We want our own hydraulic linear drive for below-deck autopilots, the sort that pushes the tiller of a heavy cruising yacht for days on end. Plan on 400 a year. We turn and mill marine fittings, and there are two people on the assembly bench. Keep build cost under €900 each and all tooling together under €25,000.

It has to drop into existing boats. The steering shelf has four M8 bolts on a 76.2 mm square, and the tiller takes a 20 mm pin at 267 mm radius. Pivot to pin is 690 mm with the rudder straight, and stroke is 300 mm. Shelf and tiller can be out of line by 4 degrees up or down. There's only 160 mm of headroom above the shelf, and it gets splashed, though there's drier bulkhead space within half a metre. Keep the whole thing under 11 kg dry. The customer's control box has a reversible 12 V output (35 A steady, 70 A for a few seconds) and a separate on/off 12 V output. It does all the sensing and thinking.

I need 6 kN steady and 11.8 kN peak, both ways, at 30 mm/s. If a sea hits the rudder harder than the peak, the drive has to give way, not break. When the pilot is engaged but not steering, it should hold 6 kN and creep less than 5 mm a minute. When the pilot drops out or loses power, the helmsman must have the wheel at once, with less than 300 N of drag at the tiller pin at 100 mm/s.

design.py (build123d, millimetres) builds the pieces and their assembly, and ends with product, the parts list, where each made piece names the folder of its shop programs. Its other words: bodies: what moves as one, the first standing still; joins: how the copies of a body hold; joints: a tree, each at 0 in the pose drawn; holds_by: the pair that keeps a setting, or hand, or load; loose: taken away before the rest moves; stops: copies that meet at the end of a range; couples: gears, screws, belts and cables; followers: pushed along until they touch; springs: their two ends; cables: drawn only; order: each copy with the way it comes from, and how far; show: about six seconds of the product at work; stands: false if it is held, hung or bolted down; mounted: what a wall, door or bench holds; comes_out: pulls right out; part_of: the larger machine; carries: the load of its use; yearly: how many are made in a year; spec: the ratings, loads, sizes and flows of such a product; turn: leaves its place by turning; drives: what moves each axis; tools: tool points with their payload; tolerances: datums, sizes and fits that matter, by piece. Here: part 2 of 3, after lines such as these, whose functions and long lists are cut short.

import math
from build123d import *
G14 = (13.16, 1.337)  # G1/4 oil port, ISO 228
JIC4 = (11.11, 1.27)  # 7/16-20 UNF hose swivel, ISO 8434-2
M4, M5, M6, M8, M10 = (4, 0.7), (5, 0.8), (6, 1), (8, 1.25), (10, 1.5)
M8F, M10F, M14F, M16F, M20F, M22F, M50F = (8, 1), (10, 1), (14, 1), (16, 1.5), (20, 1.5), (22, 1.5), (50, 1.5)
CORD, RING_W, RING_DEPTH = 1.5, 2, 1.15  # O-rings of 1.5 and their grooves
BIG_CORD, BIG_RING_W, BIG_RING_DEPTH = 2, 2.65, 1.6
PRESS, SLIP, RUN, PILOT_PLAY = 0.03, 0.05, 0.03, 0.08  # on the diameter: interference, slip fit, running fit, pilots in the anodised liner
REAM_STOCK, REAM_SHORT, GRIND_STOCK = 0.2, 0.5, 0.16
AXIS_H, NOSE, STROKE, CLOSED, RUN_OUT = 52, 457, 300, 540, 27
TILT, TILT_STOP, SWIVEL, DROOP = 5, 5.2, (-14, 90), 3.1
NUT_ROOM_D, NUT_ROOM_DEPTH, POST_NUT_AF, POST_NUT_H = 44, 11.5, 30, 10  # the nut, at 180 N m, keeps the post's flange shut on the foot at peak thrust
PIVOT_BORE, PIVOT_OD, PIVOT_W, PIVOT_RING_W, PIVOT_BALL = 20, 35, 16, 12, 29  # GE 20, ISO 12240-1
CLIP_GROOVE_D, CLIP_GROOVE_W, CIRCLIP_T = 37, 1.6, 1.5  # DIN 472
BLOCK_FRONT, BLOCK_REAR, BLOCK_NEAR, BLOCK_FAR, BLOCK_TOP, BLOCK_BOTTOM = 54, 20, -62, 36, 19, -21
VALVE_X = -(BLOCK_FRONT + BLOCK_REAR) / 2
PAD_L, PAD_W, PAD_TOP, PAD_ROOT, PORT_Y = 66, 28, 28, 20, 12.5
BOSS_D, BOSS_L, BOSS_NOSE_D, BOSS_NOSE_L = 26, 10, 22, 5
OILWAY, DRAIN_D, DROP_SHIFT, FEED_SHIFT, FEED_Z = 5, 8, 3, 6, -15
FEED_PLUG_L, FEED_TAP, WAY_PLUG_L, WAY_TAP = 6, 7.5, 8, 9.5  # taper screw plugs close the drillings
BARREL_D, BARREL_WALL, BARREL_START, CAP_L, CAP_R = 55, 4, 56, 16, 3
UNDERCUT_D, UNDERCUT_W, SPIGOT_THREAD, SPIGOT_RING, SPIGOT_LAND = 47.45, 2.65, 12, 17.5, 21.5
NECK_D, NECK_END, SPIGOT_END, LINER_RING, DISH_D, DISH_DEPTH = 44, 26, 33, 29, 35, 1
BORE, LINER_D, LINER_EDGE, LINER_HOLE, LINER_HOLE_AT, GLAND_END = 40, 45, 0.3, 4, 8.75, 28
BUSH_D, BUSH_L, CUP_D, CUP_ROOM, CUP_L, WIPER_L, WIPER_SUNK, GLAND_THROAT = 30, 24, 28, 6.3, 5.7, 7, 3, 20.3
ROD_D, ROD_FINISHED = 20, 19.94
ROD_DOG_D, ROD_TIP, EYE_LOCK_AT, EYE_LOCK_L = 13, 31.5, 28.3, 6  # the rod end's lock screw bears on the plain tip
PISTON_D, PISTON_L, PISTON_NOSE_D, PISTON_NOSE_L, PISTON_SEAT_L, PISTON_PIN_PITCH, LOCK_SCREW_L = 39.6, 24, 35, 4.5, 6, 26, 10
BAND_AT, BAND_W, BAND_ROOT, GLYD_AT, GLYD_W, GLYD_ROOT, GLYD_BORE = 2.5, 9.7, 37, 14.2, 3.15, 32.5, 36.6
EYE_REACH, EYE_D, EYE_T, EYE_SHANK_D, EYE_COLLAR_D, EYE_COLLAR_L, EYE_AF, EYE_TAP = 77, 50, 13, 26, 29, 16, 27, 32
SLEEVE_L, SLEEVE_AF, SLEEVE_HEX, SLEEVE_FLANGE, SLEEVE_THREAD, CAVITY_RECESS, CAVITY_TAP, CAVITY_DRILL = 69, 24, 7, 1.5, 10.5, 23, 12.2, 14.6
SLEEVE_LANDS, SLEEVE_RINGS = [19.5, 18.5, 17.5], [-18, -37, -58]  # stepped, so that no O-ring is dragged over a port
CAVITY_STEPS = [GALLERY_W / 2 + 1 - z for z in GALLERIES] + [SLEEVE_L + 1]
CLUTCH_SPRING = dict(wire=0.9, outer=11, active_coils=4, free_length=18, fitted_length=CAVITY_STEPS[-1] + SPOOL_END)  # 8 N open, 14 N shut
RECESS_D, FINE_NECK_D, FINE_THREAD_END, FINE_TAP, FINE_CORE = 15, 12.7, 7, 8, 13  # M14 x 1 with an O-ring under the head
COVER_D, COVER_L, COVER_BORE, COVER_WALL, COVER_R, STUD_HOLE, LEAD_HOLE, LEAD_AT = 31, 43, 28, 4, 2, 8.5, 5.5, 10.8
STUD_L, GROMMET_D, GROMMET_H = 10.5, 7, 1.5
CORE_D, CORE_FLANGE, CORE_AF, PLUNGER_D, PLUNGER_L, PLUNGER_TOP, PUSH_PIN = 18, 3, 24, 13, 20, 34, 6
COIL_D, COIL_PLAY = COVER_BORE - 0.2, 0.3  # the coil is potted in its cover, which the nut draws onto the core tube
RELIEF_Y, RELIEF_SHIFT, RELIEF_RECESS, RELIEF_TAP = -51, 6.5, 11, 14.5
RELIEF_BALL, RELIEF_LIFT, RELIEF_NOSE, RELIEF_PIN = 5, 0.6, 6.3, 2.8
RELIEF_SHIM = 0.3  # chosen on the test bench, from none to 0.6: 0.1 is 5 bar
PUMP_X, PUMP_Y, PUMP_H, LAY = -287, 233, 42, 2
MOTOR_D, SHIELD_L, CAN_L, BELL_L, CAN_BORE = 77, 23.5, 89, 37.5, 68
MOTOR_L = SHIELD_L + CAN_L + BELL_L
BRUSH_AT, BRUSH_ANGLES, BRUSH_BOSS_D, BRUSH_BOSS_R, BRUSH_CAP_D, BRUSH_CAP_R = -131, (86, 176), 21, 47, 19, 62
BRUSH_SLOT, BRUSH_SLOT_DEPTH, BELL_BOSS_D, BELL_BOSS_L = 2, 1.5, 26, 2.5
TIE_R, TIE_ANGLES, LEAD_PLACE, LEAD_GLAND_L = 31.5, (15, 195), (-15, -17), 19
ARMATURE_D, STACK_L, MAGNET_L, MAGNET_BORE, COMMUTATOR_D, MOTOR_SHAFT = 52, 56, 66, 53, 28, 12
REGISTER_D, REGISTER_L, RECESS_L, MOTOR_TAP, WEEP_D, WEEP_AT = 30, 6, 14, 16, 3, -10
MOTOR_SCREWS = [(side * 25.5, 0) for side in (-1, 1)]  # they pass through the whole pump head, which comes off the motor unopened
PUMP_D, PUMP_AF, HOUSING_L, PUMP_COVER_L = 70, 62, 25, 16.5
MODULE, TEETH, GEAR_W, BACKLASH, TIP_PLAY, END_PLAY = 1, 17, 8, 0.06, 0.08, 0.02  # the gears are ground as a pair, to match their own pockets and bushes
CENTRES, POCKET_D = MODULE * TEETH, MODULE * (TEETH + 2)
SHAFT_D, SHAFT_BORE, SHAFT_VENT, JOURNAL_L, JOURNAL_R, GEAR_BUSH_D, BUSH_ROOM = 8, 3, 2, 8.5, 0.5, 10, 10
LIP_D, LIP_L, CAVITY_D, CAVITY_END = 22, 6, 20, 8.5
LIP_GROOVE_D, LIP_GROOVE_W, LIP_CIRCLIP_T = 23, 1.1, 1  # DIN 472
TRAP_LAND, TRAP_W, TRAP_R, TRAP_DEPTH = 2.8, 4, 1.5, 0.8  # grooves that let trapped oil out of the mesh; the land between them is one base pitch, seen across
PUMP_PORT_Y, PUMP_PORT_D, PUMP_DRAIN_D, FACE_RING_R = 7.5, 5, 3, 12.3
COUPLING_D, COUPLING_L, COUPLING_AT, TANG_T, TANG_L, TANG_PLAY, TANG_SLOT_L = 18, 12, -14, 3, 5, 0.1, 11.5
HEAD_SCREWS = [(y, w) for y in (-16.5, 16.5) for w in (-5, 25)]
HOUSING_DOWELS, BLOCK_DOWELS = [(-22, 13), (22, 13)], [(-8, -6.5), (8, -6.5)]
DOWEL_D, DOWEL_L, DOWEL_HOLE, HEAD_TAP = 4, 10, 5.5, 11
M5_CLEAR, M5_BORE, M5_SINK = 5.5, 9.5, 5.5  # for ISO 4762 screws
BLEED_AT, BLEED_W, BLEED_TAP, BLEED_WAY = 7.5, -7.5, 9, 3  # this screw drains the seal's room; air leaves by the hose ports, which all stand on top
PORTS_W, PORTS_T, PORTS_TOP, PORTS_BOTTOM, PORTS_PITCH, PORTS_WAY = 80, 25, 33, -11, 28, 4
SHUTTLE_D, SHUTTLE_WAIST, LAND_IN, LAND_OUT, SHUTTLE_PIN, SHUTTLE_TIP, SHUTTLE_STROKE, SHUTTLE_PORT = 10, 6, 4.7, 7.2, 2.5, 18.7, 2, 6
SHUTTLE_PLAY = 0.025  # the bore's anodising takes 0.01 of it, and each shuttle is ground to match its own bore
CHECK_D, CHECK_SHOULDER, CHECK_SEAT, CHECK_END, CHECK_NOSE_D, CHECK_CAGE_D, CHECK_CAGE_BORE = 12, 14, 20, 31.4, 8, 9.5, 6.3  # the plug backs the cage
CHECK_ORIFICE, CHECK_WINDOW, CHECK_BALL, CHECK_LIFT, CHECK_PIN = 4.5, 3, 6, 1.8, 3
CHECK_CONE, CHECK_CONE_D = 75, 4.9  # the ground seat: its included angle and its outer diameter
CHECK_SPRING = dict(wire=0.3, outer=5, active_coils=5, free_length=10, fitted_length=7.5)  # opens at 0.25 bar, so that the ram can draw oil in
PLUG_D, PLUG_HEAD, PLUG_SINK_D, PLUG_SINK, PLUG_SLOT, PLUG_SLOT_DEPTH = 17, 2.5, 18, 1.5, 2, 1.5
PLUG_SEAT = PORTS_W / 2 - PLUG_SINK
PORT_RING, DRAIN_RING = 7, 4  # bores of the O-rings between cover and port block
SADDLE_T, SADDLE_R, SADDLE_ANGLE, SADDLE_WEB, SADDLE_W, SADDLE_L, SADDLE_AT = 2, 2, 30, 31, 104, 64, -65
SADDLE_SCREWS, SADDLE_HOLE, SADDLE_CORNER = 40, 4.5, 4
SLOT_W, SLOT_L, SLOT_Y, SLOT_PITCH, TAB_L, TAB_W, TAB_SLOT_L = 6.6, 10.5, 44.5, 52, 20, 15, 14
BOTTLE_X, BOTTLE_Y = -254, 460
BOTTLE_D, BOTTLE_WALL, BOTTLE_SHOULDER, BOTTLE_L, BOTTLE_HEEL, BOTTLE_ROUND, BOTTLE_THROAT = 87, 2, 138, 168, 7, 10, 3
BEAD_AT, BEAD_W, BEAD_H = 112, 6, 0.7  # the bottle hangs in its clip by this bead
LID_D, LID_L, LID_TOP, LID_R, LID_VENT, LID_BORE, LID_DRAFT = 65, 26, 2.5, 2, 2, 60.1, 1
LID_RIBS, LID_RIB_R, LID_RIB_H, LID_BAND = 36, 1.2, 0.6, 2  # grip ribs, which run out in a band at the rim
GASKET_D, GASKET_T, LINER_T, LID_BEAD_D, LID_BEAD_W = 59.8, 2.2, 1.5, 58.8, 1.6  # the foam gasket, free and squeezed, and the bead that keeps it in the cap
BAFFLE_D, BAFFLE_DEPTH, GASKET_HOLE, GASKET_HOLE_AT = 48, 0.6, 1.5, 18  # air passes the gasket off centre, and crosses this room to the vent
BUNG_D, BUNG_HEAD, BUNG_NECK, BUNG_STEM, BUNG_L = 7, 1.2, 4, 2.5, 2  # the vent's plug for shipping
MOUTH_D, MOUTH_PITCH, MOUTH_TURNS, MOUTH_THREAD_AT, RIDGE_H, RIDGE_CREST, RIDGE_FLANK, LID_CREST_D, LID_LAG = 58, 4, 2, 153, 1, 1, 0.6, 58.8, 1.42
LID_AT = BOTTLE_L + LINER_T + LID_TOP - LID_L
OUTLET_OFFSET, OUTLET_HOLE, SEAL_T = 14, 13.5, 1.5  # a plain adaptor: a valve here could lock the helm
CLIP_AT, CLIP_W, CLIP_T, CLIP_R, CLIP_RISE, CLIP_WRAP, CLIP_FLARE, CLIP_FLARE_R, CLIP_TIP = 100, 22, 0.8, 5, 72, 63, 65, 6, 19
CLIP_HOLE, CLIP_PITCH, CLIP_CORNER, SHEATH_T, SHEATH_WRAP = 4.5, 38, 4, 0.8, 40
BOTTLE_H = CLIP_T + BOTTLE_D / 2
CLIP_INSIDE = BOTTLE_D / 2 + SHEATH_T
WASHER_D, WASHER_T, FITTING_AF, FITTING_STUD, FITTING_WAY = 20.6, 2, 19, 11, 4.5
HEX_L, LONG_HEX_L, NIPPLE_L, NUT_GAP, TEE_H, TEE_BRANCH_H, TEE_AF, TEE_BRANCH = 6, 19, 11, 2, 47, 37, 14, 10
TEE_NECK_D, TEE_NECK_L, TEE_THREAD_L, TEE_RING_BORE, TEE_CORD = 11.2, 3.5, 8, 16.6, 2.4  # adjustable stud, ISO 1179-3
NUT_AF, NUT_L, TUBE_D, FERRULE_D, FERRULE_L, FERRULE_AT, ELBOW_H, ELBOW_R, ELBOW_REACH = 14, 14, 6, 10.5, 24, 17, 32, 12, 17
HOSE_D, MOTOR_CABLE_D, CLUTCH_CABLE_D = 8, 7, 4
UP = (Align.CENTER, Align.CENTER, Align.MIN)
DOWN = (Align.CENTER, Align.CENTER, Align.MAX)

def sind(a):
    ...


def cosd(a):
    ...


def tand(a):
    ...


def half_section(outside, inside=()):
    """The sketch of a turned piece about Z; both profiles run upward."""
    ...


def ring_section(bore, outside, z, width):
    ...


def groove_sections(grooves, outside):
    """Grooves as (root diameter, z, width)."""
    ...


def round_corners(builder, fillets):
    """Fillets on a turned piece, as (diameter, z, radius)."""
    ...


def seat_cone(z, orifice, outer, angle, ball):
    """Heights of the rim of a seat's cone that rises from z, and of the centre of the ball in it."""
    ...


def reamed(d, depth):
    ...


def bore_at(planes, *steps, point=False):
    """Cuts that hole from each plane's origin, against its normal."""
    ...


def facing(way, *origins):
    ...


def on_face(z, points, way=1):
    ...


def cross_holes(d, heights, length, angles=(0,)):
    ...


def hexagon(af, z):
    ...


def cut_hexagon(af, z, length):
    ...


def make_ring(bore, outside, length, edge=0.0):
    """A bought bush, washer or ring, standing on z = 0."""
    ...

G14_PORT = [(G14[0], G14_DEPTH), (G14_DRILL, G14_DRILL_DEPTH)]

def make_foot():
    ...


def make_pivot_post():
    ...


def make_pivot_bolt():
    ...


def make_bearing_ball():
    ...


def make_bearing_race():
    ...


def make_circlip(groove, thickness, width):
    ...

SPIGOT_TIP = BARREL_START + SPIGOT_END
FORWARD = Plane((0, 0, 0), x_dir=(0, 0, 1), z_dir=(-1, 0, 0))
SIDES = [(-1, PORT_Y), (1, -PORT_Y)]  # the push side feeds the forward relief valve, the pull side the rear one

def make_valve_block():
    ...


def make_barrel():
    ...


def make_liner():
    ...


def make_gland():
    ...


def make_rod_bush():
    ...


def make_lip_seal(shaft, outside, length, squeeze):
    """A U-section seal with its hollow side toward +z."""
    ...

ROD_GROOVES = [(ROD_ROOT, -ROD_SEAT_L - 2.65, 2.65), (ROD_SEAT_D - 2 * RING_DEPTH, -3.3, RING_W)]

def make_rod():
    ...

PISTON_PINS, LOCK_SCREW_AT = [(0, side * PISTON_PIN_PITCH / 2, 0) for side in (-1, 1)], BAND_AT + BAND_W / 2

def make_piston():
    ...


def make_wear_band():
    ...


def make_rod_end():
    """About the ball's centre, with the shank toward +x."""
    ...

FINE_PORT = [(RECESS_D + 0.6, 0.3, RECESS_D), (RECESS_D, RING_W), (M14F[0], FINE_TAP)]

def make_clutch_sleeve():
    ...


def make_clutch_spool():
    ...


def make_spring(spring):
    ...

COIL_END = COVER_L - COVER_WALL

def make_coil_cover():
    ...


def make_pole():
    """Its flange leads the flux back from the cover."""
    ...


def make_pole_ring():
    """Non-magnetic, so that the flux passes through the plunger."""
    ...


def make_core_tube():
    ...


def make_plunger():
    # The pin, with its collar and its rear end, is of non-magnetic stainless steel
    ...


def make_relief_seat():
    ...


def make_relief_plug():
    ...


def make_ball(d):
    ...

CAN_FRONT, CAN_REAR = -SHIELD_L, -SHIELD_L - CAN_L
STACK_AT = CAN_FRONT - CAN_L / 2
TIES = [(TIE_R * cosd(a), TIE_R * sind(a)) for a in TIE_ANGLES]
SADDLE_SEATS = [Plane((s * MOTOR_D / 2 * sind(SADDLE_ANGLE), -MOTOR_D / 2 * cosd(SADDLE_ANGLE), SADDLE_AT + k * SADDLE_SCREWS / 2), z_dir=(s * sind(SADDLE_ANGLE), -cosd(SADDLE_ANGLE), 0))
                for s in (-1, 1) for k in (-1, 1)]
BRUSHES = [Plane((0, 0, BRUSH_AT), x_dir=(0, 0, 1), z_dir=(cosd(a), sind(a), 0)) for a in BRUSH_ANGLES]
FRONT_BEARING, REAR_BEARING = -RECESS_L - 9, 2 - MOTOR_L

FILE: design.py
def make_motor_can():
    with BuildPart() as can:
        revolve(half_section([(MOTOR_D, CAN_REAR, 0.6), (MOTOR_D, CAN_FRONT, 0.6)], [(CAN_BORE, CAN_REAR), (CAN_BORE, CAN_FRONT)]))
        bore_at(SADDLE_SEATS, (M4[0], 5))
    return can.part


def make_motor_magnet():
    with BuildPart() as magnet:
        revolve(ring_section(MAGNET_BORE, CAN_BORE, STACK_AT - MAGNET_L / 2, MAGNET_L), revolution_arc=70)
    return magnet.part


def make_motor_shield():
    with BuildPart() as shield:
        revolve(half_section([(CAN_BORE, CAN_FRONT - 3), (CAN_BORE, CAN_FRONT), (MOTOR_D, CAN_FRONT, 0.6), (MOTOR_D, 0, 1.5)],
                             [(CAN_BORE - 10, CAN_FRONT - 3), (CAN_BORE - 10, CAN_FRONT), (28, CAN_FRONT), (28, FRONT_BEARING + 8), (22, FRONT_BEARING + 8), (22, -RECESS_L), (REGISTER_D, -RECESS_L), (REGISTER_D, 0, 0.6)]))
        bore_at(on_face(0, MOTOR_SCREWS), (M5[0], MOTOR_TAP))
        bore_at(facing((0, -1, 0), (0, -MOTOR_D / 2, WEEP_AT)), (WEEP_D, MOTOR_D / 2))  # what the shaft seal lets by drips out here, short of the bearing
        for angle in TIE_ANGLES:
            with BuildSketch(), PolarLocations(TIE_R + 5, 1, angle):
                SlotOverall(19, 9)
            extrude(amount=-16, mode=Mode.SUBTRACT)
        bore_at(facing((0, 0, 1), *[(x, y, 0) for x, y in TIES]), (4.2, SHIELD_L + 3))
    return shield.part


def make_motor_bell():
    with BuildPart() as bell:
        revolve(half_section([(BELL_BOSS_D, -MOTOR_L - BELL_BOSS_L, 0.8), (BELL_BOSS_D, -MOTOR_L), (MOTOR_D, -MOTOR_L, 1.5), (MOTOR_D, CAN_REAR, 0.6), (CAN_BORE, CAN_REAR), (CAN_BORE, CAN_REAR + 3)]))
        for plane in BRUSHES:
            revolve(plane * half_section([(BRUSH_BOSS_D + 3, 30), (BRUSH_BOSS_D, BRUSH_BOSS_R, 0.8)]), Axis(plane.origin, plane.z_dir))
        revolve(half_section([(22, REAR_BEARING), (22, REAR_BEARING + 7), (CAN_BORE - 10, REAR_BEARING + 7), (CAN_BORE - 10, CAN_REAR + 3)]), mode=Mode.SUBTRACT)
        for plane in BRUSHES:
            revolve(plane * half_section([(15, COMMUTATOR_D / 2 + 2), (15, 31)]), Axis(plane.origin, plane.z_dir))
            with BuildSketch(plane):
                Rectangle(10.2, 6.2)
            extrude(amount=BRUSH_BOSS_R, mode=Mode.SUBTRACT)
        gland = Plane((*LEAD_PLACE, -MOTOR_L), z_dir=(0, 0, -1))
        revolve(gland * half_section([(21, 0), (21, 4), (18, 5), (15, LEAD_GLAND_L, 1)]), Axis(gland.origin, gland.z_dir))
        bore_at([gland.offset(LEAD_GLAND_L)], (MOTOR_CABLE_D + 0.4, LEAD_GLAND_L + 10))
        bore_at(facing((0, 0, -1), *[(x, y, -MOTOR_L) for x, y in TIES]), (4.2, BELL_L + 3))
    return bell.part


def make_tie_bolt():
    with BuildPart() as bolt:
        revolve(half_section([(8, -MOTOR_L - 2.5, 1), (8, -MOTOR_L), (4, -MOTOR_L), (4, -16), (7.5, -16), (7.5, -12, 0.5), (4, -12), (4, -10, 0.5)]))
    return bolt.part


def make_brush():
    with BuildPart() as brush:
        Box(10, 6, 34, align=UP)
        Cylinder(COMMUTATOR_D / 2, 12, rotation=(0, 90, 0), mode=Mode.SUBTRACT)
    return brush.part


def make_brush_cap():
    with BuildPart() as cap:
        revolve(half_section([(BRUSH_CAP_D, BRUSH_BOSS_R), (BRUSH_CAP_D, BRUSH_CAP_R)]))
        fillet(cap.edges().sort_by(Axis.Z)[-1], 2.5)
        with Locations((0, 0, BRUSH_CAP_R)):
            Box(BRUSH_CAP_D, BRUSH_SLOT, BRUSH_SLOT_DEPTH, align=DOWN, mode=Mode.SUBTRACT)
    return cap.part


def cut_tang(z, turn=0):
    with BuildSketch(Plane.XY.offset(z)) as waste:
        Circle(SHAFT_D)
        Rectangle(2 * SHAFT_D, TANG_T, rotation=turn, mode=Mode.SUBTRACT)
    extrude(waste.sketch, TANG_L, mode=Mode.SUBTRACT)


def make_armature():
    front, rear = STACK_AT + STACK_L / 2, STACK_AT - STACK_L / 2
    with BuildPart() as armature:
        with BuildSketch(Plane.XY.offset(rear)):
            Circle(ARMATURE_D / 2)
            with PolarLocations(ARMATURE_D / 2, 13):
                Rectangle(6, 2.5, mode=Mode.SUBTRACT)
        extrude(amount=STACK_L)
        revolve(half_section([(8, REAR_BEARING + 0.5), (8, REAR_BEARING + 7), (MOTOR_SHAFT, REAR_BEARING + 7), (MOTOR_SHAFT, BRUSH_AT - 8), (COMMUTATOR_D - 0.1, BRUSH_AT - 8), (COMMUTATOR_D - 0.1, BRUSH_AT + 14),
                              (34, BRUSH_AT + 14), (44, rear - 10), (44, front + 8), (30, front + 12), (16, front + 12), (16, FRONT_BEARING), (MOTOR_SHAFT, FRONT_BEARING), (MOTOR_SHAFT, -RECESS_L - 0.5),
                              (SHAFT_D, -RECESS_L - 0.5), (SHAFT_D, COUPLING_AT + TANG_L - 0.2, 0.3)]))
        cut_tang(COUPLING_AT - 0.2, 90)
    return armature.part


def make_motor_bearing(bore, outside, width):
    pitch, ball = (bore + outside) / 2, (outside - bore) * 0.28
    with BuildPart() as bearing:
        revolve([ring_section(bore + 0.04, pitch - ball * 0.7, 0, width), ring_section(pitch + ball * 0.7, outside, 0, width)])
        with Locations((0, 0, width / 2)), PolarLocations(pitch / 2, 7):
            Sphere(ball / 2)
    return bearing.part


# ================================================================ gear pump
GEAR_AT = HOUSING_L - GEAR_W
GEAR_CENTRES = [(0, 0), (0, CENTRES)]
PUMP_PORTS = [(-PUMP_PORT_Y, CENTRES / 2), (PUMP_PORT_Y, CENTRES / 2)]
HOUSING = [(REGISTER_D - SLIP, -REGISTER_L, 0.7), (REGISTER_D - SLIP, 0), (PUMP_D, 0, 0.5), (PUMP_D, HOUSING_L, 0.5)]
REGISTER_GROOVE = (REGISTER_D - 2 * RING_DEPTH, -4.2, RING_W)
LIP_SEAT = [(LIP_D + 1, 0.9, LIP_D), (LIP_D, REGISTER_L + LIP_L), (CAVITY_D, REGISTER_L + CAVITY_END)]
LIP_GROOVE = (LIP_GROOVE_D, -LIP_GROOVE_W, LIP_GROOVE_W)
TRAP_L = PUMP_PORT_Y + TRAP_R - TRAP_LAND / 2
TRAPS = [(side * (TRAP_LAND + TRAP_L) / 2, CENTRES / 2) for side in (-1, 1)]


def cut_trap_grooves(z):
    with BuildSketch(Plane.XY.offset(z)) as grooves, Locations(TRAPS):
        RectangleRounded(TRAP_L, TRAP_W, TRAP_R)
    extrude(grooves.sketch, TRAP_DEPTH, mode=Mode.SUBTRACT)


def face_ring_plan(radius):
    with BuildSketch(mode=Mode.PRIVATE) as plan, Locations((0, CENTRES / 2)):
        SlotCenterToCenter(CENTRES, 2 * radius, rotation=90)
    return plan.sketch


def make_gear_housing():
    with BuildPart() as housing:
        revolve(half_section(HOUSING))
        revolve(groove_sections([REGISTER_GROOVE], REGISTER_D), mode=Mode.SUBTRACT)
        Box(PUMP_AF, 2 * PUMP_D, 2 * PUMP_D, mode=Mode.INTERSECT)
        bore_at(on_face(-REGISTER_L, [(0, 0)], -1), *LIP_SEAT)
        revolve(ring_section(0, *LIP_GROOVE), mode=Mode.SUBTRACT)
        with BuildSketch(Plane.XY.offset(GEAR_AT)):
            with Locations(GEAR_CENTRES):
                Circle(POCKET_D / 2)
            with Locations((0, CENTRES / 2)):
                SlotCenterToCenter(2 * PUMP_PORT_Y, PUMP_PORT_D)
        extrude(amount=GEAR_W, mode=Mode.SUBTRACT)
        cut_trap_grooves(GEAR_AT - TRAP_DEPTH)
        bore_at(on_face(GEAR_AT, GEAR_CENTRES), *reamed(GEAR_BUSH_D, BUSH_ROOM - REAM_SHORT))
        extrude(Plane.XY.offset(HOUSING_L) * (face_ring_plan(FACE_RING_R + RING_W / 2) - face_ring_plan(FACE_RING_R - RING_W / 2)), RING_DEPTH, dir=(0, 0, -1), mode=Mode.SUBTRACT)
        bore_at(on_face(HOUSING_L, HEAD_SCREWS), (M5[0], HEAD_TAP), (4.2, HEAD_TAP + 2), point=True)
        bore_at(on_face(HOUSING_L, MOTOR_SCREWS), (M5_CLEAR, HOUSING_L))
        bore_at(on_face(HOUSING_L, HOUSING_DOWELS), *reamed(DOWEL_D, DOWEL_HOLE), point=True)
        bore_at(facing((-1, 0, 0), (-PUMP_AF / 2, BLEED_W, BLEED_AT)), (M5[0], BLEED_TAP), (4.2, BLEED_TAP + 2), (4.2, BLEED_TAP + 2.35, BLEED_WAY), (BLEED_WAY, PUMP_AF / 2 - 3))
    return housing.part


PUMP_COVER = [(PUMP_D, 0, 0.5), (PUMP_D, PUMP_COVER_L, 0.5)]


def make_pump_cover():
    with BuildPart() as cover:
        revolve(half_section(PUMP_COVER))
        bore_at(on_face(0, GEAR_CENTRES, -1), *reamed(GEAR_BUSH_D, BUSH_ROOM - REAM_SHORT), (PUMP_DRAIN_D, PUMP_COVER_L))
        bore_at(on_face(0, HOUSING_DOWELS, -1), *reamed(DOWEL_D, DOWEL_HOLE), point=True)
        bore_at(on_face(0, PUMP_PORTS, -1), (PUMP_PORT_D, PUMP_COVER_L))
        bore_at(on_face(0, HEAD_SCREWS + MOTOR_SCREWS, -1), (M5_CLEAR, PUMP_COVER_L))
        cut_trap_grooves(0)
        bore_at(on_face(PUMP_COVER_L, BLOCK_DOWELS), *reamed(DOWEL_D, DOWEL_HOLE), point=True)
    return cover.part


def make_face_ring():
    with BuildPart() as ring:
        with BuildSketch(Plane.XZ), Locations((FACE_RING_R, 0)):
            Circle(CORD / 2)
        sweep(path=face_ring_plan(FACE_RING_R).wire())
    return ring.part


def gear_outline():
    """Involute teeth of 20 degrees; one tooth points along +x."""
    pitch, tip = CENTRES / 2, (POCKET_D - TIP_PLAY) / 2
    base, root = pitch * cosd(20), pitch - 1.25 * MODULE
    involute = lambda r: math.degrees(math.tan(math.acos(base / r)) - math.acos(base / r))
    half = lambda r: 90 / TEETH - math.degrees(BACKLASH / 2 / pitch) + involute(pitch) - involute(r)
    at = lambda r, a: Vector(r * cosd(a), r * sind(a))
    flank = [(r, half(r)) for r in (base + (tip - base) * k / 4 for k in range(5))]
    toe, edges = half(base) + 2.2, []
    for k in range(TEETH):
        mid = 360 * k / TEETH
        edges += [Edge.make_three_point_arc(at(root, mid - toe), at(root + 0.25, mid - half(base) - 0.5), at(base, mid - half(base))),
                  Edge.make_spline([at(r, mid - a) for r, a in flank]),
                  Edge.make_three_point_arc(at(tip, mid - half(tip)), at(tip, mid), at(tip, mid + half(tip))),
                  Edge.make_spline([at(r, mid + a) for r, a in flank[::-1]]),
                  Edge.make_three_point_arc(at(base, mid + half(base)), at(root + 0.25, mid + half(base) + 0.5), at(root, mid + toe)),
                  Edge.make_three_point_arc(at(root, mid + toe), at(root, mid + 180 / TEETH), at(root, mid + 360 / TEETH - toe))]
    return Face(Wire(edges))


GEAR_FACES = (GEAR_AT + END_PLAY / 2, HOUSING_L - END_PLAY / 2)
SHAFT_END, DRIVE_END, IDLER_END = HOUSING_L + JOURNAL_L, COUPLING_AT + COUPLING_L - TANG_L + 0.2, GEAR_AT - JOURNAL_L
VENT_AT = (LIP_L + CAVITY_END) / 2


def make_gear(start):
    with BuildPart() as gear:
        revolve(half_section([(SHAFT_D - RUN, start, 0.5), (SHAFT_D - RUN, SHAFT_END, 0.5)]))
        extrude(Plane.XY.offset(GEAR_FACES[0]) * gear_outline(), GEAR_W - END_PLAY, dir=(0, 0, 1))
        fillet([e for e in gear.edges().filter_by(GeomType.CIRCLE).filter_by_position(Axis.Z, GEAR_AT, HOUSING_L) if abs(2 * e.radius - SHAFT_D + RUN) < 0.01], JOURNAL_R)
    return gear.part


def make_drive_gear():
    with BuildPart() as gear:
        add(make_gear(DRIVE_END))
        cut_tang(DRIVE_END)
        bore_at(on_face(SHAFT_END, [(0, 0)]), (SHAFT_BORE, SHAFT_END - VENT_AT + 1), point=True)
        cross_holes(SHAFT_VENT, [VENT_AT], SHAFT_D)
    return gear.part


def make_idler_gear():
    with BuildPart() as gear:
        add(make_gear(IDLER_END))
        bore_at(on_face(SHAFT_END, [(0, 0)]), (SHAFT_BORE, SHAFT_END - IDLER_END))
    return gear.part


COUPLING = [(COUPLING_D, 0, 0.5), (COUPLING_D, COUPLING_L, 0.5)]


def make_coupling():
    with BuildPart() as coupling:
        revolve(half_section(COUPLING))
        for z, turn in ((0, 90), (COUPLING_L - TANG_L, 0)):
            with BuildSketch(Plane.XY.offset(z)):
                SlotOverall(TANG_SLOT_L, TANG_T + TANG_PLAY, rotation=turn)
            extrude(amount=TANG_L, mode=Mode.SUBTRACT)
    return coupling.part


# ================================================================ port block with its holding valves
VALVE_AXIS = ((PORTS_TOP + PORTS_BOTTOM) / 2, PORTS_T / 2)
CHECK_CAVITY = [(PLUG_SINK_D, PLUG_SINK), *[(d, depth + PLUG_SINK, *taper) for d, depth, *taper in FINE_PORT], (FINE_CORE, PORTS_W / 2 - CHECK_SEAT),
                (CHECK_D, PORTS_W / 2 - CHECK_SHOULDER - REAM_SHORT), (CHECK_D - REAM_STOCK, PORTS_W / 2 - CHECK_SHOULDER)]
PORTS_EDGE = 0.5


def make_port_block():
    w, z = VALVE_AXIS
    with BuildPart() as block:
        with Locations((0, PORTS_BOTTOM, 0)):
            Box(PORTS_W, PORTS_TOP - PORTS_BOTTOM, PORTS_T, align=(Align.CENTER, Align.MIN, Align.MIN))
        chamfer(block.edges().group_by(Axis.Z)[0] + block.edges().group_by(Axis.Z)[-1], PORTS_EDGE)
        with Locations((0, w, z)):
            Cylinder(SHUTTLE_D / 2, PORTS_W, rotation=(0, 90, 0), mode=Mode.SUBTRACT)
        for side in (-1, 1):
            bore_at(facing((side, 0, 0), (side * PORTS_W / 2, w, z)), *CHECK_CAVITY)
            bore_at(facing((0, 1, 0), (side * PORTS_PITCH, PORTS_TOP, z)), *G14_PORT, (PORTS_WAY, PORTS_TOP - w))
        bore_at(facing((0, 1, 0), (0, PORTS_TOP, z)), *G14_PORT, (PORTS_WAY, PORTS_TOP + 1.5), point=True)
        bore_at(on_face(0, PUMP_PORTS, -1), (PORT_RING + 2 * CORD, RING_DEPTH), (SHUTTLE_PORT, z))
        bore_at(on_face(0, GEAR_CENTRES, -1), (DRAIN_RING + 2 * CORD, RING_DEPTH), (PUMP_DRAIN_D, z))
        bore_at(on_face(0, BLOCK_DOWELS, -1), *reamed(DOWEL_D, DOWEL_HOLE), point=True)
        bore_at(on_face(PORTS_T, HEAD_SCREWS + MOTOR_SCREWS), (M5_BORE, M5_SINK), (M5_CLEAR, PORTS_T))
    return block.part


def shuttle_profile(stock=0.0):
    half = [(SHUTTLE_D - SHUTTLE_PLAY + stock, LAND_OUT, 0.2), (SHUTTLE_PIN, LAND_OUT), (SHUTTLE_PIN, SHUTTLE_TIP, 0.2)]
    return [(d, -z, *c) for d, z, *c in half[::-1]] + half


SHUTTLE_GROOVES = [(SHUTTLE_WAIST, -LAND_IN, 2 * LAND_IN)]


def make_shuttle():
    with BuildPart() as shuttle:
        revolve(half_section(shuttle_profile()))
        revolve(groove_sections(SHUTTLE_GROOVES, SHUTTLE_D), mode=Mode.SUBTRACT)
    return shuttle.part


CHECK_START = LAND_OUT + SHUTTLE_STROKE
CHECK_WINDOWS = [(CHECK_START + CHECK_SHOULDER) / 2, CHECK_SEAT + 2.2]
CHECK_RIM, CHECK_BALL_Y = seat_cone(CHECK_SEAT, CHECK_ORIFICE, CHECK_CONE_D, CHECK_CONE, CHECK_BALL)


def check_seat_profile(stock=0.0):
    d = CHECK_D + PRESS
    return [(CHECK_NOSE_D, CHECK_START, 0.2), (CHECK_NOSE_D, CHECK_SHOULDER), (d - 0.5, CHECK_SHOULDER), (d - 0.5, CHECK_SHOULDER + 0.5), (d + stock, CHECK_SHOULDER + 1), (d + stock, CHECK_SEAT),
            (CHECK_CAGE_D, CHECK_SEAT), (CHECK_CAGE_D, CHECK_END, 0.3)]


def make_check_seat():
    with BuildPart() as seat:
        revolve(half_section(check_seat_profile()))
        bore_at(on_face(CHECK_END, [(0, 0)]), (CHECK_CAGE_BORE, CHECK_END - CHECK_RIM), (CHECK_CONE_D, CHECK_END - CHECK_SEAT, CHECK_ORIFICE), (CHECK_ORIFICE, CHECK_END - CHECK_START))
        cross_holes(CHECK_WINDOW, CHECK_WINDOWS, CHECK_D)
    return seat.part


PLUG_NOSE = PLUG_SEAT - FINE_THREAD_END
CHECK_PLUG = [(CHECK_PIN, CHECK_BALL_Y + CHECK_BALL / 2 + CHECK_LIFT, 0.3), (CHECK_PIN, PLUG_NOSE), (M14F[0], PLUG_NOSE, 0.7), (M14F[0], PLUG_SEAT), (PLUG_D, PLUG_SEAT), (PLUG_D, PLUG_SEAT + PLUG_HEAD, 0.5)]
CHECK_PLUG_GROOVES = [(FINE_NECK_D, PLUG_SEAT - RING_W, RING_W)]


def make_check_plug():
    with BuildPart() as plug:
        revolve(half_section(CHECK_PLUG))
        revolve(groove_sections(CHECK_PLUG_GROOVES, M14F[0]), mode=Mode.SUBTRACT)
        with Locations((0, 0, PLUG_SEAT + PLUG_HEAD)):
            Box(PLUG_D + 1, PLUG_SLOT, PLUG_SLOT_DEPTH, align=DOWN, mode=Mode.SUBTRACT)
    return plug.part


# ================================================================ bent strips: pump foot and bottle clip
def strip_section(runs, t, start=(0, 0), heading=0, below=0.0):
    """The section of a strip whose underside starts there. Runs are a length, or (angle, inside radius), to the left if positive."""
    here, sides = Vector(*start), ([], [])
    left = lambda a: Vector(-sind(a), cosd(a))
    for run in runs:
        if isinstance(run, tuple):
            angle, radius = run
            arm = radius + t if angle > 0 else -radius
            centre = here + left(heading) * arm
            for edges, out in zip(sides, (-below, t + below)):
                edges.append(Edge.make_three_point_arc(*[centre - left(heading + angle * k / 2) * (arm - out) for k in range(3)]))
            heading += angle
            here = centre - left(heading) * arm
        else:
            there = here + Vector(cosd(heading), sind(heading)) * run
            for edges, out in zip(sides, (-below, t + below)):
                edges.append(Edge.make_line(here + left(heading) * out, there + left(heading) * out))
            here = there
    ends = [Edge.make_line(sides[0][k] @ u, sides[1][k] @ u) for k, u in ((0, 0), (-1, 1))]
    return Face(Wire([*sides[0], *sides[1], *ends]))


SADDLE_FLAT = (SADDLE_T - PUMP_H + MOTOR_D / 2 / cosd(SADDLE_ANGLE)) / tand(SADDLE_ANGLE)
SADDLE_PEAK = SADDLE_T + (SADDLE_WEB - SADDLE_FLAT) * tand(SADDLE_ANGLE)
SADDLE_LOW, SADDLE_HIGH = SADDLE_R * tand(SADDLE_ANGLE / 2), (SADDLE_R + SADDLE_T) * tand(45 + SADDLE_ANGLE / 2)
SADDLE_RUNS = [SADDLE_FLAT - SADDLE_LOW, (SADDLE_ANGLE, SADDLE_R), (SADDLE_WEB - SADDLE_FLAT) / cosd(SADDLE_ANGLE) - SADDLE_LOW - SADDLE_HIGH, (-90 - SADDLE_ANGLE, SADDLE_R),
               SADDLE_PEAK - SADDLE_HIGH - SADDLE_T - SADDLE_R, (90, SADDLE_R), SADDLE_W / 2 - SADDLE_WEB - SADDLE_R]
SADDLE_HOLE_RUN = (MOTOR_D / 2 * sind(SADDLE_ANGLE) - SADDLE_FLAT) / cosd(SADDLE_ANGLE) - SADDLE_LOW


def make_pump_foot():
    """x along the motor, z up."""
    with BuildPart() as foot:
        extrude(Plane.YZ * strip_section(SADDLE_RUNS, SADDLE_T), SADDLE_L / 2, both=True)
        with Locations((-SADDLE_L / 2, SADDLE_W / 2, 0)):
            Box(TAB_L, TAB_W, SADDLE_T, align=(Align.MAX, Align.MAX, Align.MIN))
        upright = foot.edges().filter_by(Axis.Z).filter_by_position(Axis.Z, 0, SADDLE_T)
        fillet([e for e in upright if e.center().X < -SADDLE_L / 2 - 1 or e.center().X > 0 and e.center().Y > SLOT_Y], SADDLE_CORNER)
        with BuildSketch():
            with Locations((0, SLOT_Y)), GridLocations(SLOT_PITCH, 0, 2, 1):
                SlotOverall(SLOT_L, SLOT_W, rotation=90)
            with Locations((-(SADDLE_L + TAB_L) / 2, SLOT_Y)):
                SlotOverall(TAB_SLOT_L, SLOT_W)
        extrude(amount=SADDLE_T, mode=Mode.SUBTRACT)
        y, z = MOTOR_D / 2 * sind(SADDLE_ANGLE), PUMP_H - MOTOR_D / 2 * cosd(SADDLE_ANGLE)
        bore_at(facing((0, -sind(SADDLE_ANGLE), cosd(SADDLE_ANGLE)), (-SADDLE_SCREWS / 2, y, z), (SADDLE_SCREWS / 2, y, z)), (SADDLE_HOLE, SADDLE_T))
        mirror(about=Plane.XZ)
    return foot.part


CLIP_SIDE = (BOTTLE_H - CLIP_INSIDE * cosd(CLIP_RISE) - CLIP_T - CLIP_R * (1 - cosd(CLIP_RISE))) / sind(CLIP_RISE)
CLIP_RUNS = [(CLIP_INSIDE - CLIP_R) * sind(CLIP_RISE) - CLIP_SIDE * cosd(CLIP_RISE), (CLIP_RISE, CLIP_R), CLIP_SIDE, (CLIP_WRAP, CLIP_INSIDE), 1, (-CLIP_FLARE, CLIP_FLARE_R), CLIP_TIP]


def make_clip_arm(runs, start=(0, 0), heading=0, skin=0.0):
    """One arm with its round-cornered tip, grown all over by skin."""
    with BuildPart() as arm:
        extrude(Plane.YZ * strip_section([*runs[:-1], runs[-1] + skin], CLIP_T, start, heading, skin), CLIP_W / 2 + skin, both=True)
        across = arm.edges().filter_by(lambda e: abs(e.length - CLIP_T - 2 * skin) < 0.01)
        fillet(across.group_by(Axis.Z)[-1], CLIP_CORNER + skin)
    return arm.part


def make_bottle_clip():
    with BuildPart() as clip:
        add(make_clip_arm(CLIP_RUNS))
        with Locations((0, CLIP_PITCH / 2, 0)):
            Cylinder(CLIP_HOLE / 2, 3 * CLIP_T, mode=Mode.SUBTRACT)
        mirror(about=Plane.XZ)
    return clip.part


def make_clip_sheath():
    heading = CLIP_RISE + CLIP_WRAP - SHEATH_WRAP
    start = ((CLIP_INSIDE + CLIP_T) * sind(heading), BOTTLE_H - (CLIP_INSIDE + CLIP_T) * cosd(heading))
    runs = [(SHEATH_WRAP, CLIP_INSIDE), *CLIP_RUNS[4:]]
    with BuildPart() as sheath:
        add(make_clip_arm(runs, start, heading, SHEATH_T))
        add(make_clip_arm(runs, start, heading), mode=Mode.SUBTRACT)
    return sheath.part


# ================================================================ reservoir
def bottle_section(wall=0.0, top=BOTTLE_L):
    r, neck = BOTTLE_D / 2 - wall, MOUTH_D / 2 - wall
    with BuildSketch(mode=Mode.PRIVATE) as section:
        bead = [(r, BEAD_AT + wall / 2), (r + BEAD_H, BEAD_AT + BEAD_H + wall / 2), (r + BEAD_H, BEAD_AT + BEAD_W / 2), (r, BEAD_AT + BEAD_W - wall / 4)]
        Polygon((0, wall), (r, wall), *bead, (r, BOTTLE_SHOULDER - wall), (neck, BOTTLE_SHOULDER - wall), (neck, top), (0, top), align=None)
        for corner, radius in (((r, wall), BOTTLE_HEEL - wall), ((r, BOTTLE_SHOULDER - wall), BOTTLE_ROUND - wall), ((neck, BOTTLE_SHOULDER - wall), BOTTLE_THROAT + wall)):
            fillet(section.vertices().sort_by_distance((*corner, 0))[0], radius)
    return Plane.XZ * section.sketch


def thread_ridge(crest_d, root_d, z):
    """The coarse thread of neck and cap, in half turns from that height up."""
    spread = RIDGE_CREST / 2 + RIDGE_FLANK * abs(crest_d - root_d) / 2
    section = half_section([(root_d, z - spread), (root_d, z + spread)], [(crest_d + 2 * RIDGE_CREST * tand(2), z - RIDGE_CREST / 2), (crest_d, z + RIDGE_CREST / 2)])
    half_turn = Solid.sweep(section, Edge.make_helix(MOUTH_PITCH, MOUTH_PITCH / 2, crest_d / 2, (0, 0, z)), is_frenet=True)
    return [Pos(0, 0, MOUTH_PITCH * k / 2) * Rot(0, 0, 20 + 180 * k) * half_turn for k in range(2 * MOUTH_TURNS)]


def make_bottle_form(top=BOTTLE_L):
    with BuildPart() as form:
        revolve(bottle_section(top=top))
        add(thread_ridge(MOUTH_D + 2 * RIDGE_H, MOUTH_D - 0.4, MOUTH_THREAD_AT))
    return form.part


def make_bottle():
    with BuildPart() as bottle:
        add(make_bottle_form())
        revolve(bottle_section(BOTTLE_WALL), mode=Mode.SUBTRACT)
        bore_at(on_face(0, [(0, -OUTLET_OFFSET)], -1), (OUTLET_HOLE, BOTTLE_WALL))  # beside the mould's weld, which runs along x
    return bottle.part


LID_DEPTH = LID_L - LID_TOP

def make_bottle_cap():
    rib_l, bead_top = LID_L - LID_R, LID_DEPTH - GASKET_T
    across = lambda z: LID_D - 2 * z * tand(LID_DRAFT)
    with BuildPart() as cap:
        revolve(half_section([(across(0) + 2 * LID_RIB_H, 0), (across(LID_BAND) + 2 * LID_RIB_H, LID_BAND), (across(LID_BAND + 1), LID_BAND + 1), (across(LID_L), LID_L)]))
        fillet(cap.edges().sort_by(Axis.Z)[-1], LID_R)
        with PolarLocations(LID_D / 2 + LID_RIB_H - LID_RIB_R - 0.1, LID_RIBS, 180 / LID_RIBS):
            Cone(LID_RIB_R, LID_RIB_R - rib_l * tand(LID_DRAFT), rib_l, align=UP)
        bore_at(on_face(0, [(0, 0)], -1), (LID_BORE + 2 * LID_DEPTH * tand(LID_DRAFT), LID_DEPTH, LID_BORE), (BAFFLE_D + 2 * BAFFLE_DEPTH, LID_DEPTH + BAFFLE_DEPTH, BAFFLE_D), (LID_VENT, LID_L))
        round_corners(cap, [(LID_BORE, LID_DEPTH, 0.6)])
        revolve(half_section([(LID_BORE + 1, bead_top - LID_BEAD_W - 0.5), (LID_BORE + 1, bead_top + 0.4)], [(LID_BEAD_D, bead_top - LID_BEAD_W / 2 - 0.1), (LID_BEAD_D, bead_top - 0.4)]))
        add(thread_ridge(LID_CREST_D, LID_BORE + 1.2, MOUTH_THREAD_AT - LID_LAG - LID_AT))
    return cap.part


def make_cap_gasket():
    with BuildPart() as gasket:
        Cylinder(GASKET_D / 2, GASKET_T, align=DOWN)
        bore_at(on_face(0, [(0, GASKET_HOLE_AT)]), (GASKET_HOLE, GASKET_T))
    return gasket.part


def make_transit_plug():
    with BuildPart() as plug:
        revolve(half_section([(BUNG_STEM, -BUNG_L, 0.4), (BUNG_STEM, 0), (BUNG_NECK, 0), (BUNG_NECK, BUNG_HEAD), (BUNG_D, BUNG_HEAD), (BUNG_D, 2 * BUNG_HEAD, 0.4)]))
    return plug.part


def make_nut(af, bore, height):
    with BuildPart() as nut:
        revolve(half_section([(af, 0), (af * 1.16, af * 0.05), (af * 1.16, height - af * 0.05), (af, height)], [(bore, 0), (bore, height)]))
        cut_hexagon(af + 0.02, 0, height)
    return nut.part


# ================================================================ hose fittings and standard parts
def nipple(z):
    return [(JIC4[0], z), (JIC4[0], z + NIPPLE_L, 1.5)]


def make_adaptor(length):
    with BuildPart() as adaptor:
        revolve(half_section([(G14[0], -FITTING_STUD, 0.8), (G14[0], 0), (21.5, 0), (21.5, HEX_L, 1), *([(TEE_AF + 1, HEX_L), (TEE_AF + 1, length, 1)] if length > HEX_L else []), *nipple(length)]))
        cut_hexagon(FITTING_AF, 0, HEX_L)
        Cylinder(FITTING_WAY / 2, 4 * (length + NIPPLE_L), mode=Mode.SUBTRACT)
    return adaptor.part


def make_tee():
    with BuildPart() as tee:
        revolve(half_section([(G14[0], -FITTING_STUD, 0.8), (G14[0], -TEE_NECK_L), (TEE_NECK_D, -TEE_NECK_L), (TEE_NECK_D, 0), (G14[0], 0), (G14[0], TEE_THREAD_L),
                              (TEE_AF + 1, TEE_THREAD_L), (TEE_AF + 1, TEE_H, 1), *nipple(TEE_H)]))
        Cylinder(FITTING_WAY / 2, 4 * TEE_H, mode=Mode.SUBTRACT)
        branch = Plane((0, 0, TEE_BRANCH_H), z_dir=(1, 0, 0))
        revolve(branch * half_section([(TEE_AF, FITTING_WAY / 2), (TEE_AF, TEE_BRANCH, 0.5), *nipple(TEE_BRANCH)]), Axis(branch.origin, branch.z_dir))
        bore_at([branch.offset(TEE_BRANCH + NIPPLE_L)], (FITTING_WAY - 0.5, TEE_BRANCH + NIPPLE_L))
    return tee.part


def ferrule(z):
    crimps = [row for k in range(3) for row in ((FERRULE_D, z + 5 + 6 * k), (FERRULE_D - 0.8, z + 6 + 6 * k), (FERRULE_D, z + 7 + 6 * k))]
    return half_section([(FERRULE_D, z, 1), *crimps, (FERRULE_D, z + FERRULE_L, 0.4)], [(4, z), (4, z + 3), (HOSE_D + 0.2, z + 3), (HOSE_D + 0.2, z + FERRULE_L)])


def make_swivel_nut():
    with BuildPart() as nut:
        revolve(half_section([(16, 0, 0.9), (16, NUT_L - 3, 0.9), (12, NUT_L - 3), (12, NUT_L, 1), (TUBE_D, NUT_L), (TUBE_D, FERRULE_AT)]))
        cut_hexagon(NUT_AF, 0, NUT_L)
        bore_at(on_face(0, [(0, 0)], -1), (JIC4[0], NIPPLE_L - NUT_GAP - 1.5), (JIC4[0], NIPPLE_L - NUT_GAP, JIC4[0] - 3), (4, FERRULE_AT))
    return nut.part


def make_straight_end():
    with BuildPart() as end:
        add(make_swivel_nut())
        revolve(ferrule(FERRULE_AT))
    return end.part


def make_elbow_end():
    """The hose leaves toward +x."""
    with BuildPart() as end:
        add(make_swivel_nut())
        outlet = Plane((0, 0, ELBOW_H), z_dir=(1, 0, 0))
        revolve(outlet * ferrule(ELBOW_REACH), Axis(outlet.origin, outlet.z_dir))
        with BuildLine(Plane.XZ, mode=Mode.PRIVATE) as way:
            FilletPolyline((0, NUT_L - 1), (0, ELBOW_H), (ELBOW_REACH + 2, ELBOW_H), radius=ELBOW_R)
        with BuildSketch(Plane.XY.offset(NUT_L - 1)) as tube:
            Circle(TUBE_D / 2 - 0.2)
            Circle(2.1, mode=Mode.SUBTRACT)
        sweep(tube.sketch, way.wire())
    return end.part


def make_o_ring(bore, cord=CORD):
    with BuildPart() as ring:
        Torus((bore + cord) / 2, cord / 2)
    return ring.part


def make_cap_screw(d, length, head, key):
    with BuildPart() as screw:
        revolve(half_section([(d, -length, 0.6), (d, 0), (head, 0), (head, d, 0.4)]))
        extrude(hexagon(key, d), 0.55 * d, dir=(0, 0, -1), mode=Mode.SUBTRACT)
    return screw.part


def make_button_screw(d, length, key):
    with BuildPart() as screw:
        revolve(half_section([(d, -length, 0.12 * d), (d, 0), (1.9 * d, 0), (1.9 * d, 0.08 * d), (1.72 * d, 0.22 * d), (1.3 * d, 0.42 * d), (0.77 * d, 0.55 * d)]))
        extrude(hexagon(key, 0.55 * d), 0.35 * d, dir=(0, 0, -1), mode=Mode.SUBTRACT)
    return screw.part


def make_set_screw(d, length, key):
    with BuildPart() as screw:
        revolve(half_section([(d, -length, 0.12 * d), (d, 0)]))
        extrude(hexagon(key, 0), 0.6 * d, dir=(0, 0, -1), mode=Mode.SUBTRACT)
    return screw.part


def make_lock_nut():
    """ISO 7040 M8."""
    with BuildPart() as nut:
        add(make_nut(13, M8[0], 6.8))
        revolve(half_section([(12.2, 6.8), (12.2, 8.3), (10.4, 9.2)], [(M8[0], 6.8), (M8[0], 9.2)]))
    return nut.part


def make_grommet():
    with BuildPart() as grommet:
        revolve(half_section([(LEAD_HOLE + 0.2, -COVER_WALL), (LEAD_HOLE + 0.2, 0), (GROMMET_D, 0), (GROMMET_D, GROMMET_H, 0.5)], [(CLUTCH_CABLE_D, -COVER_WALL), (CLUTCH_CABLE_D, GROMMET_H)]))
    return grommet.part


def make_dowel():
    with BuildPart() as dowel:
        revolve(half_section([(DOWEL_D, 0, 0.4), (DOWEL_D, DOWEL_L, 0.4)]))
    return dowel.part


def make_cable_tie(bundle):
    with BuildPart() as tie:
        revolve(ring_section(bundle, bundle + 2.2, -1.8, 3.6))
        with Locations((bundle / 2 + 2.6, 0, 0)):
            Box(4, 5, 5.5)
    return tie.part


# ================================================================ places
def along(origin, way, across):
    return Plane(origin, x_dir=across, z_dir=way).location


def up(z):
    return Pos(0, 0, z)


def spot(place, x=0, y=0, z=0):
    return [round(v, 3) for v in (place * Pos(x, y, z)).position]


def heading(place, x=0, y=0, z=0):
    return [round(v, 6) for v in (place * Pos(x, y, z)).position - place.position]


X, Y, Z = [1, 0, 0], [0, 1, 0], [0, 0, 1]
NX, NY, NZ = [-1, 0, 0], [0, -1, 0], [0, 0, -1]
FLIP = Rot(180, 0, 0)
RAM = up(AXIS_H) * Rot(0, -DROOP, 0)
PUMP_BASE, BOTTLE_BASE = Pos(PUMP_X, PUMP_Y) * Rot(0, 0, LAY), Pos(BOTTLE_X, BOTTLE_Y) * Rot(0, 0, LAY)
OUT, BACK, ABOVE, BELOW = heading(RAM, x=-1), heading(RAM, x=1), heading(RAM, z=1), heading(RAM, z=-1)  # ways along the ram
RIGHT, LEFT, FAR, NEAR = heading(PUMP_BASE, x=1), heading(PUMP_BASE, x=-1), heading(PUMP_BASE, y=1), heading(PUMP_BASE, y=-1)  # ways along pump and bottle
AHEAD = RAM * FORWARD.location
GLAND_PLACE = AHEAD * up(NOSE - CAP_L) * FLIP
PISTON_PLACE = AHEAD * up(SPIGOT_TIP + RUN_OUT)
ROD_PLACE = PISTON_PLACE * up(PISTON_L)
EYE = RAM * Pos(-CLOSED - RUN_OUT, 0, 0)
CLUTCH = RAM * along((VALVE_X, BLOCK_FAR, 0), Y, Z)
SOLENOID = CLUTCH * up(SLEEVE_HEX)
RELIEFS = [RAM * Pos(VALVE_X + side * RELIEF_SHIFT, RELIEF_Y, 0) for side, _ in SIDES]
FEED_MOUTHS = [*[RAM * along((VALVE_X + side * FEED_SHIFT, BLOCK_NEAR, FEED_Z), NY, X) for side, _ in SIDES], RAM * along((VALVE_X - FEED_SHIFT, BLOCK_FAR, FEED_Z), Y, X)]
PUMP = PUMP_BASE * along((0, 0, PUMP_H), X, Y)
COVER = PUMP * up(HOUSING_L)
PORTS = COVER * up(PUMP_COVER_L)
CHECKS = [PORTS * along((0, *VALVE_AXIS), (side, 0, 0), Y) for side in (-1, 1)]
BOTTLE = BOTTLE_BASE * along((0, 0, BOTTLE_H), NX, NY)
CLIP = BOTTLE_BASE * Pos(-CLIP_AT, 0)
OUTLET = BOTTLE_BASE * along((SEAL_T, 0, BOTTLE_H - OUTLET_OFFSET), X, Z)
RAM_PORTS = [RAM * Pos(VALVE_X, y, PAD_TOP) for _, y in SIDES]
LOW_PORT = RAM * along((VALVE_X, BLOCK_NEAR - BOSS_L, 0), NY, X)
PUMP_PORT = [PUMP_BASE * Pos(HOUSING_L + PUMP_COVER_L + PORTS_T / 2, y, PUMP_H + PORTS_TOP) for y in (PORTS_PITCH, -PORTS_PITCH, 0)]
ELBOW_ENDS = [*[port * up(WASHER_T + LONG_HEX_L + NUT_GAP) for port in RAM_PORTS], LOW_PORT * up(WASHER_T + HEX_L + NUT_GAP)]
STRAIGHT_ENDS = [*[port * up(WASHER_T + HEX_L + NUT_GAP) for port in PUMP_PORT[:2]], PUMP_PORT[2] * along((TEE_BRANCH + NUT_GAP, 0, WASHER_T + TEE_BRANCH_H), X, Z),
                 PUMP_PORT[2] * up(WASHER_T + TEE_H + NUT_GAP), OUTLET * up(LONG_HEX_L + NUT_GAP)]

# the middle lines of the three tied hoses and of the coiled leads; a row with an angle carries a tie
BUNDLE = [((-96, 277, 150), 33), ((-38, 314, 150),), ((29, 344, 148),), ((102, 345, 142),), ((161, 296, 135), -62), ((178, 214, 128),), ((174, 120, 122),), ((162, 48, 118),), ((141, 2, 115), -125)]
COIL = [((-567, 220, 12), 157), ((-618, 230, 10),), ((-660, 208, 9),), ((-677, 167, 9),), ((-668, 127, 10),), ((-636, 105, 12), -17), ((-586, 104, 10),), ((-546, 128, 9),), ((-532, 168, 9),), ((-541, 201, 10),)]
HANK, HANK_R, HANK_CORE = Pos(-45, 155, 35) * Rot(107, 0, 0), 29, 2.7
HOSE_TIES, LEAD_TIES = ([along(place, (cosd(angle[0]), sind(angle[0]), 0), Z) for place, *angle in line if angle] for line in (BUNDLE, COIL))
MARKER = along((-484, 212, 19), (-1, 0, -0.2), NY)
HANK_TIES = [HANK * Rot(0, 0, angle) * Pos(HANK_R) * Rot(90, 0, 0) for angle in (115, 35)]

if __name__ == "__main__":
    bearing_ball, ring_12, ring_44 = make_bearing_ball(), make_o_ring(12.5), make_o_ring(44, BIG_CORD)
    feed_plug, relief_seat, relief_plug, relief_ball = make_set_screw(M6[0], FEED_PLUG_L, 3), make_relief_seat(), make_relief_plug(), make_ball(RELIEF_BALL)
    relief_ring, shim = make_o_ring(8.5), make_ring(3, 5, RELIEF_SHIM)
    magnet, tie_bolt, brush, brush_cap, brush_spring = make_motor_magnet(), make_tie_bolt(), make_brush(), make_brush_cap(), make_ring(4.5, 5.5, BRUSH_BOSS_R - 34)
    gear_bush, dowel, port_ring, drain_ring = make_ring(SHAFT_D, GEAR_BUSH_D + 2 * PRESS, JOURNAL_L - JOURNAL_R, 0.3), make_dowel(), make_o_ring(PORT_RING), make_o_ring(DRAIN_RING)
    motor_screw, head_screw, foot_screw = make_cap_screw(5, 75, 8.5, 4), make_cap_screw(5, 45, 8.5, 4), make_button_screw(4, 6, 2.5)
    check_seat, check_plug, check_ball, check_spring = make_check_seat(), make_check_plug(), make_ball(CHECK_BALL), make_spring(CHECK_SPRING)
    washer, adaptor, long_adaptor, straight_end, elbow_end = make_ring(G14[0] + 0.1, WASHER_D, WASHER_T), make_adaptor(HEX_L), make_adaptor(LONG_HEX_L), make_straight_end(), make_elbow_end()
    sheath, hose_tie, lead_tie, hank_tie = make_clip_sheath(), make_cable_tie(17.4), make_cable_tie(16.9), make_cable_tie(9.4)
    assembly = Compound(children=[
        Pos() * make_foot(),  # Foot-1
        Pos() * make_pivot_post(),  # Pivot post-1
        up(NUT_ROOM_DEPTH - POST_NUT_H) * make_nut(POST_NUT_AF, M20F[0], POST_NUT_H),  # Post nut-1
        up(AXIS_H + PIVOT_W / 2) * make_pivot_bolt(),  # Pivot bolt-1
        up(AXIS_H) * bearing_ball,  # Pivot bearing ball-1
        RAM * make_bearing_race(),  # Pivot bearing race-1
        RAM * up(-PIVOT_RING_W / 2 - CIRCLIP_T - 0.05) * make_circlip(CLIP_GROOVE_D, CIRCLIP_T, 3.4),  # Circlip-1
        RAM * make_valve_block(),  # Valve block-1
        *[place * feed_plug for place in FEED_MOUTHS],  # Screw plug
        RAM * along((DISH_DEPTH - SPIGOT_TIP, -PORT_Y, 0), NX, Z) * make_set_screw(M8F[0], WAY_PLUG_L, 4),  # Large screw plug-1
        AHEAD * up(BARREL_START) * make_barrel(),  # Barrel-1
        AHEAD * up(BARREL_START + NECK_END) * make_liner(),  # Liner-1
        *[place * up(SPIGOT_RING + BIG_RING_W / 2) * ring_44 for place in (AHEAD * up(BARREL_START), GLAND_PLACE)],  # Barrel O-ring
        AHEAD * up(BARREL_START + LINER_RING + RING_W / 2) * make_o_ring(37.5),  # Liner O-ring-1
        GLAND_PLACE * make_gland(),  # Gland-1
        GLAND_PLACE * up(GLAND_END - BUSH_L - 0.5) * make_rod_bush(),  # Rod bush-1
        GLAND_PLACE * up(GLAND_END - BUSH_L - 0.5 - CUP_ROOM) * make_lip_seal(ROD_D, CUP_D, CUP_L, 0.7),  # Rod seal-1
        GLAND_PLACE * up(WIPER_SUNK + WIPER_L - CAP_L) * FLIP * make_lip_seal(ROD_D, CUP_D, WIPER_L, 0.3),  # Wiper-1
        ROD_PLACE * make_rod(),  # Rod-1
        ROD_PLACE * up(ROD_GROOVES[1][1] + RING_W / 2) * make_o_ring(14),  # Rod O-ring-1
        PISTON_PLACE * make_piston(),  # Piston-1
        PISTON_PLACE * up(BAND_AT + 0.1) * make_wear_band(),  # Wear band-1
        PISTON_PLACE * up(GLYD_AT + GLYD_W / 2) * make_o_ring(32, 2.5),  # Piston O-ring-1
        PISTON_PLACE * up(GLYD_AT + 0.05) * make_ring(GLYD_BORE, BORE, GLYD_W - 0.1, 0.2),  # Piston seal-1
        PISTON_PLACE * along((M16F[0] / 2 + LOCK_SCREW_L, 0, LOCK_SCREW_AT), X, Z) * make_set_screw(M5[0], LOCK_SCREW_L, 2.5),  # Piston lock screw-1
        EYE * make_rod_end(),  # Rod end-1
        EYE * bearing_ball,  # Rod end ball-1
        EYE * Pos(EYE_REACH - EYE_LOCK_AT, 0, -ROD_DOG_D / 2 - EYE_LOCK_L) * FLIP * make_set_screw(M5[0], EYE_LOCK_L, 2.5),  # Rod end lock screw-1
        CLUTCH * make_clutch_sleeve(),  # Clutch sleeve-1
        CLUTCH * up(-BIG_RING_W / 2) * make_o_ring(19.5, BIG_CORD),  # Sleeve head O-ring-1
        CLUTCH * up(SLEEVE_RINGS[0] + RING_W / 2) * make_o_ring(17),  # Outer sleeve O-ring-1
        CLUTCH * up(SLEEVE_RINGS[1] + RING_W / 2) * make_o_ring(16),  # Middle sleeve O-ring-1
        CLUTCH * up(SLEEVE_RINGS[2] + RING_W / 2) * make_o_ring(15),  # Inner sleeve O-ring-1
        CLUTCH * make_clutch_spool(),  # Clutch spool-1
        CLUTCH * up(-CAVITY_STEPS[-1]) * make_spring(CLUTCH_SPRING),  # Clutch spring-1
        SOLENOID * make_pole(),  # Solenoid pole-1
        SOLENOID * make_pole_ring(),  # Solenoid ring-1
        SOLENOID * make_core_tube(),  # Solenoid tube-1
        SOLENOID * make_plunger(),  # Solenoid plunger-1
        SOLENOID * up(CORE_FLANGE + COIL_PLAY) * make_ring(CORE_D + 0.1, COIL_D, COIL_END - CORE_FLANGE - COIL_PLAY, 1),  # Solenoid coil-1
        SOLENOID * make_coil_cover(),  # Coil cover-1
        SOLENOID * up(COVER_L) * Rot(0, 0, 30) * make_lock_nut(),  # Coil nut-1
        SOLENOID * Pos(LEAD_AT, 0, COVER_L) * make_grommet(),  # Lead grommet-1
        *[place * up(-RING_W / 2) * ring_12 for place in (SOLENOID, *[check * up(PLUG_SEAT) for check in CHECKS])],  # Plug O-ring
        *[place * relief_seat for place in RELIEFS],  # Relief seat
